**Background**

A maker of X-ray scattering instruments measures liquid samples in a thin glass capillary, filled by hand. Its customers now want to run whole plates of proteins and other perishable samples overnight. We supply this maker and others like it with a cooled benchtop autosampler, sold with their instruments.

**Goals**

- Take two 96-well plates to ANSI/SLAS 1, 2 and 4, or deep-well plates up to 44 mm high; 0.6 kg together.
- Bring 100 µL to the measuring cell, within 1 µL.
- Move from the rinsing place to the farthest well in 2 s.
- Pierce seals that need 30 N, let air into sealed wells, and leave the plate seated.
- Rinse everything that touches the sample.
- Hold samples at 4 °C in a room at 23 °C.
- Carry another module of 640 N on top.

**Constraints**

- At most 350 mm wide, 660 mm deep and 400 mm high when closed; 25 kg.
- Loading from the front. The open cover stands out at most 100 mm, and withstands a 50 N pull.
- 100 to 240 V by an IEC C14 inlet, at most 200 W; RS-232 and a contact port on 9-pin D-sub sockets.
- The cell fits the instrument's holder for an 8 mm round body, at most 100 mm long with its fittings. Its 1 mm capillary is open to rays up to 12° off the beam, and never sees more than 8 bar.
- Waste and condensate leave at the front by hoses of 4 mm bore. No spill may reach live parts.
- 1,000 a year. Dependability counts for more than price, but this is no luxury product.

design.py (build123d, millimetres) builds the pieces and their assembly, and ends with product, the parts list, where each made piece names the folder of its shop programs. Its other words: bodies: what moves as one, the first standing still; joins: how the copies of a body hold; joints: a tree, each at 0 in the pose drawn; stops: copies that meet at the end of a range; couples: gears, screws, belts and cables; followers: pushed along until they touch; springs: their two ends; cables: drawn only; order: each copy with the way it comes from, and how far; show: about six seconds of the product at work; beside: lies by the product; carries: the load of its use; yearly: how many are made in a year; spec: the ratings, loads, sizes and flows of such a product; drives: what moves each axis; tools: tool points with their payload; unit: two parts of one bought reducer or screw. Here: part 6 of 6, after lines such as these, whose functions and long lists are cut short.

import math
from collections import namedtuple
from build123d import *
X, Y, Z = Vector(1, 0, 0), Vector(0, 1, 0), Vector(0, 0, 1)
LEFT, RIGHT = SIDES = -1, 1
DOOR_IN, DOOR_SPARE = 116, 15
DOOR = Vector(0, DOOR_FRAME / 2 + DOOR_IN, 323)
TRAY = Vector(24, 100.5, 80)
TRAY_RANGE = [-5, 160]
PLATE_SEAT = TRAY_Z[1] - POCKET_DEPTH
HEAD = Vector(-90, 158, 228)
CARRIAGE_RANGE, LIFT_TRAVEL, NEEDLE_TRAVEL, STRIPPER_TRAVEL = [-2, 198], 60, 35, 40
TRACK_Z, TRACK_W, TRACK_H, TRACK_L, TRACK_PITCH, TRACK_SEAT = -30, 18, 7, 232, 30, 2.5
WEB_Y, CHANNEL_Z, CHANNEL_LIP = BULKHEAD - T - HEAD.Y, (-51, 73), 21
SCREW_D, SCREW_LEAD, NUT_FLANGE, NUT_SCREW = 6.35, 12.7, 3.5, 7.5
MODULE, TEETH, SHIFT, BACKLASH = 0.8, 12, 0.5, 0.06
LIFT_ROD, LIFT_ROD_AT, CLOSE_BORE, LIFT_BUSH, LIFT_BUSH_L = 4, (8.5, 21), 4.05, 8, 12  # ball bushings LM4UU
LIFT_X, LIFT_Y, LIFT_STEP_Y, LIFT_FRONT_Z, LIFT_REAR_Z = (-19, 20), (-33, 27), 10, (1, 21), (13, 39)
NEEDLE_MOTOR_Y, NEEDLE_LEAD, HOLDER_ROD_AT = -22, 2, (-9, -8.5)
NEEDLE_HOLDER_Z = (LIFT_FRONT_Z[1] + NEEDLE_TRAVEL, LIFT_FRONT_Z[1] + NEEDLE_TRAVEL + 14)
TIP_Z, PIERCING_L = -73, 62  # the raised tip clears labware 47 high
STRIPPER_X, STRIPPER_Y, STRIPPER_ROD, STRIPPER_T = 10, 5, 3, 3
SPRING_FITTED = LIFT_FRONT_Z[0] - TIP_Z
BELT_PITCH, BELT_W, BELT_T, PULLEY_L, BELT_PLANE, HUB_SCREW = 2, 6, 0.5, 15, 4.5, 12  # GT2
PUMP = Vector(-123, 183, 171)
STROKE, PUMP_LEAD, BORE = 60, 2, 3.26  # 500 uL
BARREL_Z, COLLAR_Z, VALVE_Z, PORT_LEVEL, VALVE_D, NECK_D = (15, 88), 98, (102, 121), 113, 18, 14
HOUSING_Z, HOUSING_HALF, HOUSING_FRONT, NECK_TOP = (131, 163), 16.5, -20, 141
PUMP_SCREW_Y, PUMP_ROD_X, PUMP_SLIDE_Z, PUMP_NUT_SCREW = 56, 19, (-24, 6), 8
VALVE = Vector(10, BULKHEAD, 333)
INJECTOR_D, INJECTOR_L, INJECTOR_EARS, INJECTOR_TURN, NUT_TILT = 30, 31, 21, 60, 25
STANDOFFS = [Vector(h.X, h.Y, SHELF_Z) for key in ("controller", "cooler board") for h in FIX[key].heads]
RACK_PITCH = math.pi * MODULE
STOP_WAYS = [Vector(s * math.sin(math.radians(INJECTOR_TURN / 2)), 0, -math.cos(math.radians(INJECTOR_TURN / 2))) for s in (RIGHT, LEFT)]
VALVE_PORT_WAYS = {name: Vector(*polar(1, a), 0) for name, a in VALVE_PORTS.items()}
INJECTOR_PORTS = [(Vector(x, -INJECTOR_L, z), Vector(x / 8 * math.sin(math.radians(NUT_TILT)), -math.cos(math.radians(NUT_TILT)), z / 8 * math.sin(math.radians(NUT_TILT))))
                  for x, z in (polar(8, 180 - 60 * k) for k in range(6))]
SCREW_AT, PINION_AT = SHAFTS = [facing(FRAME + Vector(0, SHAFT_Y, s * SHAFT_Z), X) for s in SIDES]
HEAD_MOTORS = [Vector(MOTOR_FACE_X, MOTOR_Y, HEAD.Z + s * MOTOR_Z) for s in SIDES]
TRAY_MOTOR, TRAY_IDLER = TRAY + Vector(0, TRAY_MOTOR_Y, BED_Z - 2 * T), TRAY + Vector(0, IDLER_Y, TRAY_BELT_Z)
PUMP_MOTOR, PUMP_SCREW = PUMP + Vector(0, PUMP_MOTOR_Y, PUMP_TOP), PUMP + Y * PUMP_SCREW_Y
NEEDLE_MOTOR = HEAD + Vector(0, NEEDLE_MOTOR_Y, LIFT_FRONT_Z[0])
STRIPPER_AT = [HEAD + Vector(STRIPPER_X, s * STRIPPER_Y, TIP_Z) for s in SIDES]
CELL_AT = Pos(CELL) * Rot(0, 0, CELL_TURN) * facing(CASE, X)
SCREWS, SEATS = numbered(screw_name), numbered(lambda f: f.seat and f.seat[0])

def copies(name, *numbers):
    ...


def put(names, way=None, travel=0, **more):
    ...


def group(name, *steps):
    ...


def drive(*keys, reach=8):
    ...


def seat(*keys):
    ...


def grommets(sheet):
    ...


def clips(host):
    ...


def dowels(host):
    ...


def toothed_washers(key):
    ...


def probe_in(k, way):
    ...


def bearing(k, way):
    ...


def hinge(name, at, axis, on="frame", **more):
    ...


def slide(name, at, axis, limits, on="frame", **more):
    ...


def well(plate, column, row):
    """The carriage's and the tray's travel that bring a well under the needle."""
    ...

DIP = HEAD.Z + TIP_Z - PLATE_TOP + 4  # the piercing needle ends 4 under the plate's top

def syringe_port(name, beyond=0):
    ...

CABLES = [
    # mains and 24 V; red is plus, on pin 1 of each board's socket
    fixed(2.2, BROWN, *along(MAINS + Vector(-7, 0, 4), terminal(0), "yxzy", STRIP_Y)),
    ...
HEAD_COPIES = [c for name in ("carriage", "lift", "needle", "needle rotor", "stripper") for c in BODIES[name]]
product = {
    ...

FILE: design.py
    "joints": [
        slide("tray", TRAY, Y, TRAY_RANGE),
        hinge("tray rotor", TRAY_MOTOR, Z),
        hinge("tray idler", TRAY_IDLER, Z),
        slide("carriage", HEAD + Vector(0, WEB_Y - TRACK_H / 2, TRACK_Z), X, CARRIAGE_RANGE),
        hinge("carriage screw", SCREW_AT.position, X),
        hinge("carriage rotor", HEAD_MOTORS[0], X),
        slide("lift", HEAD + Vector(0, LIFT_ROD_AT[1], LIFT_REAR_Z[0]), Z, [-LIFT_TRAVEL, 0], "carriage"),  # without power it sinks no further than onto the stripper's springs
        hinge("lift pinion", PINION_AT.position, X),
        hinge("lift rotor", HEAD_MOTORS[1], X),
        slide("needle", HEAD + Vector(*HOLDER_ROD_AT, NEEDLE_HOLDER_Z[0]), Z, [-NEEDLE_TRAVEL, 0], "lift"),
        hinge("needle rotor", NEEDLE_MOTOR, Z, "lift"),
        slide("stripper", HEAD + Vector(STRIPPER_X, 0, LIFT_FRONT_Z[0]), Z, [0, STRIPPER_TRAVEL], "lift"),
        slide("plunger", PUMP_SCREW + X * PUMP_ROD_X, Z, [-STROKE, 0]),
        hinge("syringe screw", PUMP_SCREW, Z),
        hinge("syringe rotor", PUMP_MOTOR, Z),
        hinge("syringe valve", PUMP + Z * NECK_TOP, Z, range=[-180, 0]),
        hinge("injection valve", VALVE, Y, range=[0, INJECTOR_TURN]),
        slide("door shoes", DOOR, Y, [-DOOR_IN, DOOR_SPARE]),
        hinge("door", DOOR, X, "door shoes", range=[0, 90], after={"door shoes": -DOOR_IN}, holds_by=["Door-1", "Left cheek-1"]),  # open, it lies on a ledge of each cheek; shut, two pairs of magnets of 7 N hold it against the stops, which is 7 N at the handle
    ],
    "stops": [
        {"joint": "tray", "at": TRAY_RANGE[0], "between": ["Tray slide-1", "Short buffer-1"]},
        {"joint": "tray", "at": TRAY_RANGE[1], "between": ["Tray slide-1", "Short buffer-2"]},
        {"joint": "carriage", "at": CARRIAGE_RANGE[0], "between": ["Bumper-1", "End plate-1"]},
        {"joint": "carriage", "at": CARRIAGE_RANGE[1], "between": ["Short bumper-1", "End plate-2"]},
        {"joint": "lift", "at": 0, "between": ["Lift-1", "Carriage-1"]},
        {"joint": "lift", "at": -LIFT_TRAVEL, "between": ["Lift-1", "Carriage-1"]},
        {"joint": "needle", "at": 0, "between": ["Needle holder-1", "Stop ring-1"]},
        {"joint": "needle", "at": -NEEDLE_TRAVEL, "between": ["Needle holder-1", "Lift-1"]},
        {"joint": "stripper", "at": 0, "between": ["Stripper yoke-1", "Lift-1"]},
        {"joint": "stripper", "at": STRIPPER_TRAVEL, "between": ["Stripper sleeve-1", "Lift-1"]},
        {"joint": "plunger", "at": 0, "between": ["Pump slide-1", "Pump top plate-1"]},
        {"joint": "plunger", "at": -STROKE, "between": ["Pump slide-1", "Buffer-1"]},
        {"joint": "injection valve", "at": 0, "between": ["Stop pin-1", "Valve mount-1"]},
        {"joint": "injection valve", "at": INJECTOR_TURN, "between": ["Stop pin-1", "Valve mount-1"]},
        {"joint": "door shoes", "at": -DOOR_IN, "between": ["Door shoe-1", "Left cheek-1"]},
        {"joint": "door shoes", "at": DOOR_SPARE, "between": ["Door shoe-1", "Left cheek-1"]},
        {"joint": "door", "at": 0, "between": ["Door-1", "Left cheek-1"]},
        {"joint": "door", "at": 90, "between": ["Door-1", "Left cheek-1"]},
    ],
    "couples": [
        {"follows": "tray rotor", "drive": "tray", "ratio": 360 / (20 * BELT_PITCH), "between": ["Pulley-1", "Belt clamp-1"], "belt": "Tray belt-1"},
        {"follows": "tray idler", "drive": "tray rotor", "between": ["Idler wheel-1", "Pulley-1"], "belt": "Tray belt-1"},
        {"follows": "carriage screw", "drive": "carriage", "ratio": -360 / SCREW_LEAD, "between": ["Carriage screw-1", "Carriage nut-1"], "unit": True},
        {"follows": "carriage rotor", "drive": "carriage screw", "between": ["Pulley-2", "Pulley-5"], "belt": "Head belt-1"},
        {"follows": "lift pinion", "drive": "lift", "ratio": -360 / (TEETH * RACK_PITCH), "between": ["Pinion shaft-1", "Rack-1"]},
        {"follows": "lift rotor", "drive": "lift pinion", "between": ["Pulley-3", "Pulley-6"], "belt": "Head belt-2"},
        {"follows": "needle rotor", "drive": "needle", "ratio": -360 / NEEDLE_LEAD, "between": ["Needle screw-1", "Needle nut-1"], "unit": True},
        {"follows": "syringe screw", "drive": "plunger", "ratio": -360 / PUMP_LEAD, "between": ["Syringe screw-1", "Syringe nut-1"], "unit": True},
        {"follows": "syringe rotor", "drive": "syringe screw", "between": ["Pulley-4", "Large pulley-1"], "belt": "Syringe belt-1"},
    ],
    "followers": [{"joint": "stripper", "between": ["Stripper foot-1", "Wash station-1", *copies("Well plate", 1, 2)], "toward": -1}],
    "springs": [{"copy": f"Stripper spring-{k + 1}", "from": ["lift", at + Z * SPRING_FITTED], "to": ["stripper", at]} for k, at in enumerate(STRIPPER_AT)],
    "drives": [
        {"joint": "tray", "by": ["Stepper-1", "Stepper rotor-1"], "rated": 40, "peak": 55, "speed": 100},
        {"joint": "carriage", "by": ["Stepper-2", "Stepper rotor-2"], "rated": 80, "peak": 115, "speed": 150},
        {"joint": "lift", "by": ["Stepper-3", "Stepper rotor-3"], "rated": 50, "peak": 70, "speed": 150},  # unloaded; it pierces at 50
        {"joint": "needle", "by": ["Needle motor-1", "Needle screw-1"], "rated": 12, "peak": 20, "speed": 30},
        {"joint": "plunger", "by": ["Stepper-4", "Stepper rotor-4"], "rated": 100, "peak": 150, "speed": 20},  # at 0.3 A; the relief valve limits the pressure
        {"joint": "syringe valve", "by": ["Valve motor-1", "Valve motor shaft-1"], "rated": 0.2, "peak": 0.3, "speed": 300},
        {"joint": "injection valve", "by": ["Gearmotor-1", "Gearmotor shaft-1"], "rated": 1.5, "peak": 2, "speed": 420},  # 1 N m an ampere: 70 rpm at 1.5 A, and the bridge limits it to 2 A
    ],
    "tools": [{"on": "Sample needle-1", "at": HEAD + Z * TIP_Z, "payload_kg": 0.001}, {"on": "Tray-1", "at": TRAY + Z * PLATE_SEAT, "payload_kg": 0.6}],
    "cables": CABLES,
    "order": [
        put("Floor-1"), *seat("front feet", "manifold", "blanking plate", "left fascia", "right fascia", "left flare", "right flare"), put(copies("Foot", 1, 2), -Z, 10), *drive("front feet"),
        group("drains", put("Drain manifold-1"), put(copies("Hose barb", 3, 4), Y, 10), put(["Hose barb-5", "Waste fitting-1", "Return fitting-1"], Z, 15)),
        put("@drains", Z, 20), *drive("manifold", reach=20), put(copies("Drain port", 1, 2), -Y, 15), put(copies("Hose barb", 1, 2), -Y, 25),
        put(copies("Foot block", 1, 2), Z, 20), put(copies("Foot", 3, 4), -Z, 10), *drive("middle feet"),
        # the belt is clamped to the slide on the bench, and is hooked over pulley and idler and tensioned while the tub is still open
        group("tray unit",
              put("Bed-1"), *seat("bed"), grommets("bed"), grommets("bed top"), put(copies("Motor stud", 1, 2), Z, 15), put(clips("bed"), X, 10),
              put("Idler post-1", Z, 20), *drive("idler post"), put("Foam tub-1", Z, 60),
              group("rails",
                    put("Tray slide-1"), put("Bush-1", -Y, 40), put("Bush-2", Y, 20), put("Target pin-1", -Y, 15), put("Rod fork-1", -Z, 20), *drive("rod fork"),
                    group("belt", put("Belt clamp-1"), put("Tray belt-1", Z, 15)), put("@belt", -Z, 20), *drive("belt clamp"),
                    put(copies("Tray rod", 1, 2), Y, 100), put("Short buffer-1", -Y, 20), put("Short buffer-2", Y, 20), put("Rod block-1", -Y, 20), put("Rod block-2", Y, 20),
                    *drive("tray rods"), *probe_in(1, -Y), put("Thermistor-2", -Y, 10)),
              put("@rails", Z, 70), *drive("rod blocks"),
              group("tray motor", put(["Stepper-1", "Stepper rotor-1"]), put("Motor plate-1", Z, 60), *drive("tray motor"), put("Shaft seal-1", Z, 30), put("Pulley-1", Z, 30), *drive("tray pulley")),
              put("@tray motor", -Z, 80, aside={"Tray belt-1": Y * -14.6}), put(copies("Motor nut", 1, 2), -Z, 50),
              put(["Idler hub-1", "Idler wheel-1"], Z, 50, aside={"Tray belt-1": Y * 20}), *drive("idler"), put("Condensate pan-1", Z, 80),
              group("baffle", put("Air baffle-1"), *seat("cold fans"), grommets("baffle"), put(copies("Cold fan", 1, 2), -Y, 15), *drive("cold fans")), put("@baffle", Z, 50),
              group("tray", put("Tray-1"), put(copies("Thrust pin", 1, 2), -Z, 20), put("Apron-1", Y, 10), *drive("apron")), put("@tray", Z, 20), *drive("tray"), put("Foam tunnel-1", Z, 70)),
        put("@tray unit", Z, 40), *drive("bed"),
        group("bulkhead", put("Bulkhead-1"), *seat("bulkhead", "channel", "drip tray", "hook", "wash bracket", "left cheek", "right cheek"), grommets("bulkhead")),
        put("@bulkhead", Z, 180), *drive("bulkhead", "foot blocks"),
        group("syringe drive",
              put("Pump slide-1"), put("Bush-3", -Z, 20), put(["Bush-4", "Target pin-2"], Z, 20), put("Syringe nut-1", -Z, 20), *drive("pump nut"), put("Syringe screw-1", -Z, 70), put("Pump rod-1", -Z, 50),
              put("Buffer-1", -Z, 20), put("Pump bottom plate-1", -Z, 20), put("Pump top plate-1", Z, 30), *drive("pump rod"), bearing(5, -Z), bearing(6, Z),
              put(copies("Shaft clip", 5), X, 12), put(copies("Shaft clip", 6), X, 12), *probe_in(3, Z), put("Pump guard-1", Y, 20), *drive("pump guard"), put(["Stepper-4", "Stepper rotor-4"], -Z, 40), *drive("pump motor"),
              # the belt is laid round both pulleys first, and goes onto the shafts with them
              group("syringe belt", put(["Pulley-4", "Large pulley-1"]), put("Syringe belt-1", in_place="wound")), put("@syringe belt", Z, 25), *drive("pump pulley", "large pulley"),
              put(dowels("Pump top plate-1") + dowels("Pump bottom plate-1"), -Y, 10)),
        put("@syringe drive", Y, 60), *drive("pump top", "pump bottom"),
        group("injector drive",
              put("Valve mount-1"), put(["Gearmotor-1", "Gearmotor shaft-1"], Y, 30), *drive("gearmotor", reach=25),
              group("injector coupling", put("Injector coupling-1"), put("Stop pin-1", STOP_WAYS[0], 20)), put("@injector coupling", -Y, 35), *drive("injector coupling", reach=15),
              *probe_in(4, STOP_WAYS[0]), *probe_in(5, STOP_WAYS[1])),
        put("@injector drive", Y, 40), *drive("valve mount"),
        group("electrics",
              put("Shelf-1"), *seat("shelf front", "shelf rear", "motor bracket", "air pump"), grommets("shelf"), put([f"Standoff-{k + 1}" for k in range(len(STANDOFFS))], -Z, 12),
              group("head motors",
                    put("Motor bracket-1"), *seat("bracket ear"), put(["Stepper-2", "Stepper rotor-2"], -X, 30), put(["Stepper-3", "Stepper rotor-3"], -X, 30), *drive("head motors")),
              put("@head motors", Z, 40), *drive("motor bracket"), put(copies("Pulley", 2, 3), X, 25), *drive("carriage pulley", "lift pulley"),
              put(["Power supply-1", "Air pump-1", "Controller board-1", "Cooler board-1"], Z, 40), *drive("supply", "air pump", "controller", "cooler board")),
        put("@electrics", Y, 300), *drive("shelf front", "bracket ear"),
        group("rear wall",
              put("Rear panel-1"), *seat("rear feet", "rear panel", "left panel", "right panel", "top rear", "hot sink", "hood", "inlet"), grommets("rear panel"),
              put("Earth stud-1", Y, 15), *[put(f"Earth {name}-{k}", -Y, 15) for k in (1, 2) for name in ("washer", "nut")], put("Mains inlet-1", Y, 35), *drive("inlet"),
              put(copies("Data socket", 1, 2), -Y, 15), put(copies("Jack post", 1, 2, 3, 4), Y, 15), put("Hot sink-1", Y, 15), *drive("hot sink"), put(["Thermal cutout-1", "Thermistor-1"], Y, 15),
              put("Foam plug-1", -Y, 25), put(copies("Peltier module", 1, 2), -Y, 25), put(copies("Cold block", 1, 2), -Y, 25), put("Cold sink-1", -Y, 15),
              put(copies("Wave washer", 1, 2, 3, 4), Y, 35), *drive("cooler clamp"), put("Thermistor-3", Z, 10)),
        put("@rear wall", Y, 80), put(copies("Foot", 5, 6), -Z, 10), *drive("rear panel", "rear feet", "shelf rear"),
        group("hood", put("Cooler hood-1"), put("Hot fan-1", -Y, 70), *drive("hot fan")), put("@hood", Y, 70), toothed_washers("hood"), *drive("hood"),
        group("needle head",
              group("lift",
                    put("Lift-1"), put(copies("Lift bush", 1, 2), -Z, 30), put(copies("Lift bush", 3, 4), Z, 15), put("Rack-1", Y, 20), *drive("rack"),
                    put("Piercing needle-1", -Z, 25), *probe_in(6, -Z), put("Needle seal-1", Z, 25), put("Air nipple-1", X, 15), put("Slot sensor-2", -X, 15), *drive("needle home"),
                    put(["Needle motor-1", "Needle screw-1"], -Z, 80), *drive("needle motor"), put("Holder rod-1", Z, 25), *drive("holder rod"),
                    group("stripper", put("Stripper foot-1"), put(copies("Stripper rod", 1, 2), Z, 10), put(copies("Stripper sleeve", 1, 2), Z, 105), put(copies("Stripper spring", 1, 2), Z, 105)),
                    put("@stripper", -Z, 105), put("Stripper yoke-1", Z, 60),
                    group("needle holder", put("Needle holder-1"), put("Needle nut-1", Z, 20), *drive("needle nut"), put("Flag-1", -Y, 10), *drive("flag")),
                    put("@needle holder", Z, 65), put("Stop ring-1", Z, 10), put("Sample needle-1", Z, 150), put("Lift clamp-1", X, 15), *drive("lift clamp")),
              put("Carriage-1"), put("Carriage nut-1", -X, 20), *drive("carriage nut"), put("Bumper-1", -X, 15), put("Short bumper-1", X, 15), *probe_in(2, Y),
              put(["Rail block-1", "Rail-1"], Y, 20), *drive("rail block", reach=30),
              put("@lift", -Y, 30), put(copies("Lift rod", 1, 2), Z, 110), put("Head board-1", Z, 35), put("Head clamp-1", Z, 35), *drive("head board"),
              put(["Carriage screw-1", "Pinion shaft-1"], X, 60),
              group("left end", put("End plate-1"), bearing(1, -X), bearing(3, -X)), put("@left end", -X, 20),
              group("right end", put("End plate-2"), bearing(2, X), bearing(4, X)), put("@right end", X, 30),
              put(copies("Shaft clip", 1, 2, 3, 4), -Y, 12), put("Guide rod-1", X, 260), *drive("guide rod"), put(copies("Pulley", 5, 6), X, 25), *drive("screw pulley", "pinion pulley"),
              group("channel", put("Channel-1"), *seat("carriage home", "rail"), put("Slot sensor-1", -Y, 30), *drive("carriage home")), put("@channel", Y, 40), *drive("end plates"),
              # the carriage is run from end to end as the rail's screws are tightened, so that its nut sets the rail parallel to the screw
              put(SCREWS["rail"][2:], -Y, 15), put(SCREWS["rail"][:2], -Y, 15, aside={c: X * 90 for c in HEAD_COPIES})),
        # each head belt goes on with its motor at the front of the slots; the motor is then drawn back, and its screws are tightened
        put("@needle head", -Y, 120), *drive("channel"), put("Cable entry-1", Y, 10), put(copies("Head belt", 1, 2), in_place="wound"),
        put("Drip tray-1", path=[X * 12, Vector(12, -4, 0), Vector(12, -4, 70)]), *drive("drip tray"), put("Coil hook-1", -Y, 20), *drive("hook"),
        put(["Injection valve-1", "Injection rotor-1"], -Y, 25), *drive("injector"),
        *[put(name, way, 12) for name, (_, way) in zip(["Valve plug-1", "Capillary nut-1", *copies("Valve nut", 1, 2, 3, 4)], INJECTOR_PORTS)],
        put("Relief valve-1", -Y, 20), *drive("relief valve"), put(copies("Tube fitting", 3, 4), -Y, 15), put(clips("bulkhead"), -Y, 10),
        group("syringe valve",
              put("Valve housing-1"), put(dowels("Valve housing-1"), Y, 10), put("Line clip-1", X, 10), put(["Syringe valve-1", "Syringe valve neck-1", "Syringe valve rotor-1"], -Z, 30), *drive("valve neck"), put("Valve coupling-1", Z, 30),
              put(["Valve motor-1", "Valve motor shaft-1"], Z, 20), *drive("valve motor", "valve coupling"),
              *[put(name, way, 15) for name, way in zip(("Tube fitting-1", "Wash fitting-1", "Tube fitting-2"), VALVE_PORT_WAYS.values())]),
        put("@syringe valve", path=[Y * -3, Vector(-50, -3, 0)]), *drive("valve housing"),
        put(["Syringe barrel-1", "Syringe collar-1", "Plunger-1"], path=[Z * -7, Vector(-40, 0, -7)], aside={c: Z * -20 for c in ["Pump slide-1", "Syringe nut-1", "Target pin-2", *copies("Bush", 3, 4), *SCREWS["pump nut"]]}),
        put("Plunger clip-1", -Y, 15), *drive("plunger clip"),
        put("Wash bracket-1", -Y, 20), *drive("wash bracket"), group("wash station", put("Wash station-1"), put("Hose barb-6", -Z, 10)), put("@wash station", -Y, 30), *drive("wash station"),
        group("base",
              put("Fascia-1"), *seat("bottle holder"), put("Door switch-1", path=[Z * -8, Vector(0, 40, -8), Vector(0, 40, -100)]),
              put("Bottle holder-1", Z, 20), *drive("bottle holder")),
        put("@base", -Y, 230), put("Blanking plate-1", -Y, 10), *drive("blanking plate", "left fascia", "right fascia"),
        put("Left panel-1", -X, 30), put("Right panel-1", X, 30), toothed_washers("left panel"), toothed_washers("right panel"), *drive("left panel", "right panel", "left flare", "right flare"),
        # each cheek comes in from its side and is pushed back onto its peg; the door lies in the left one while the right one is fitted
        group("left cheek", put("Left cheek-1"), *seat("left band"), put("Side pane-1", X, 45), put("Magnet-3", -Y, 35)),
        put("@left cheek", path=[Y * -6, Vector(-60, -6, 0)]), *drive("left cheek", reach=220),
        group("door", put("Door-1"), put(["Door pane-1", *copies("Magnet", 1, 2), "Switch magnet-1"], -Z, 35), put("Handle-1", Z, 15), *drive("handle"),
              put(copies("Handle washer", 1, 2), -Z, 10), put(copies("Handle nut", 1, 2), -Z, 10), put("Hinge rod-1", X, 245), put("Door shoe-1", -X, 15), put("Door shoe-2", X, 15)),
        put("@door", X, 300),
        group("right cheek", put("Right cheek-1"), *seat("right band"), put(["Side pane-2", *clips("cheek")], -X, 45), put("Tube grommet-1", X, 10), put("Magnet-4", -Y, 35)),
        put("@right cheek", path=[Y * -6, Vector(60, -6, 0)]), *drive("right cheek", reach=220),
        group("top", put("Top cover-1"), put("Lamp-1", -Y, 20), put("Lamp nut-1", Y, 20), grommets("top cover")),
        put("@top", Z, 40), toothed_washers("top rear"), *drive("left band", "right band", "top rear"),
        put("Wash bottle-1", path=[Z * 26, Vector(70, 0, 26), Vector(70, -140, 26)]), put(copies("Well plate", 1, 2), path=[Z * 8, Vector(0, -180, 8)]),
        group("cell", put("Cell body-1"), put("Cell capillary-1", CELL_AT.z_axis.direction, 70), put("Cell cap-1", -CELL_AT.z_axis.direction, 10), put("Cell nut-1", CELL_AT.z_axis.direction, 10)),
        put("@cell", Z, 20), put("Cooling lid-1", Z, 20),
    ],
    "show": [
        {"move": {"syringe valve": -90}, "seconds": 0.3},
        {"move": {**well(RIGHT, 6, 1), "plunger": -40}, "seconds": 2},  # draws wash liquid on the way to the well
        {"move": {"lift": -DIP, "needle": -10, "syringe valve": 0}, "seconds": 0.9},
        {"move": {"plunger": -52}, "seconds": 0.6},  # 100 uL into the loop
        {"move": {"lift": 0, "needle": 0, "injection valve": INJECTOR_TURN}, "seconds": 0.9},
        {"move": {"plunger": -35, "carriage": 0, "tray": 0}, "seconds": 1.3},  # pushes the sample on to the cell
        {"move": {"lift": -LIFT_TRAVEL, "needle": -4, "injection valve": 0}, "seconds": 1.2},
        {"move": {"plunger": 0}, "seconds": 1.8},  # 290 uL rinse the loop and both needles, and overflow the well
        {"move": {"lift": 0, "needle": 0}, "seconds": 0.6},
    ],
    "carries": [{"on": ["Top cover-1"], "newtons": 640}],
    "beside": ["Cell body-1", "Cell capillary-1", "Cell cap-1", "Cell nut-1", "Cooling lid-1"],
    "spec": {"grams": 21000, "volts": 230, "watts": 200,
             "flows": [{"of": "water", "bar": 2, "in": syringe_port("wash", -2), "out": PUMP + Z * COLLAR_Z, "open": {"syringe valve": -90}, "shut": {"syringe valve": -45}, "bore": 0.8}]},
}
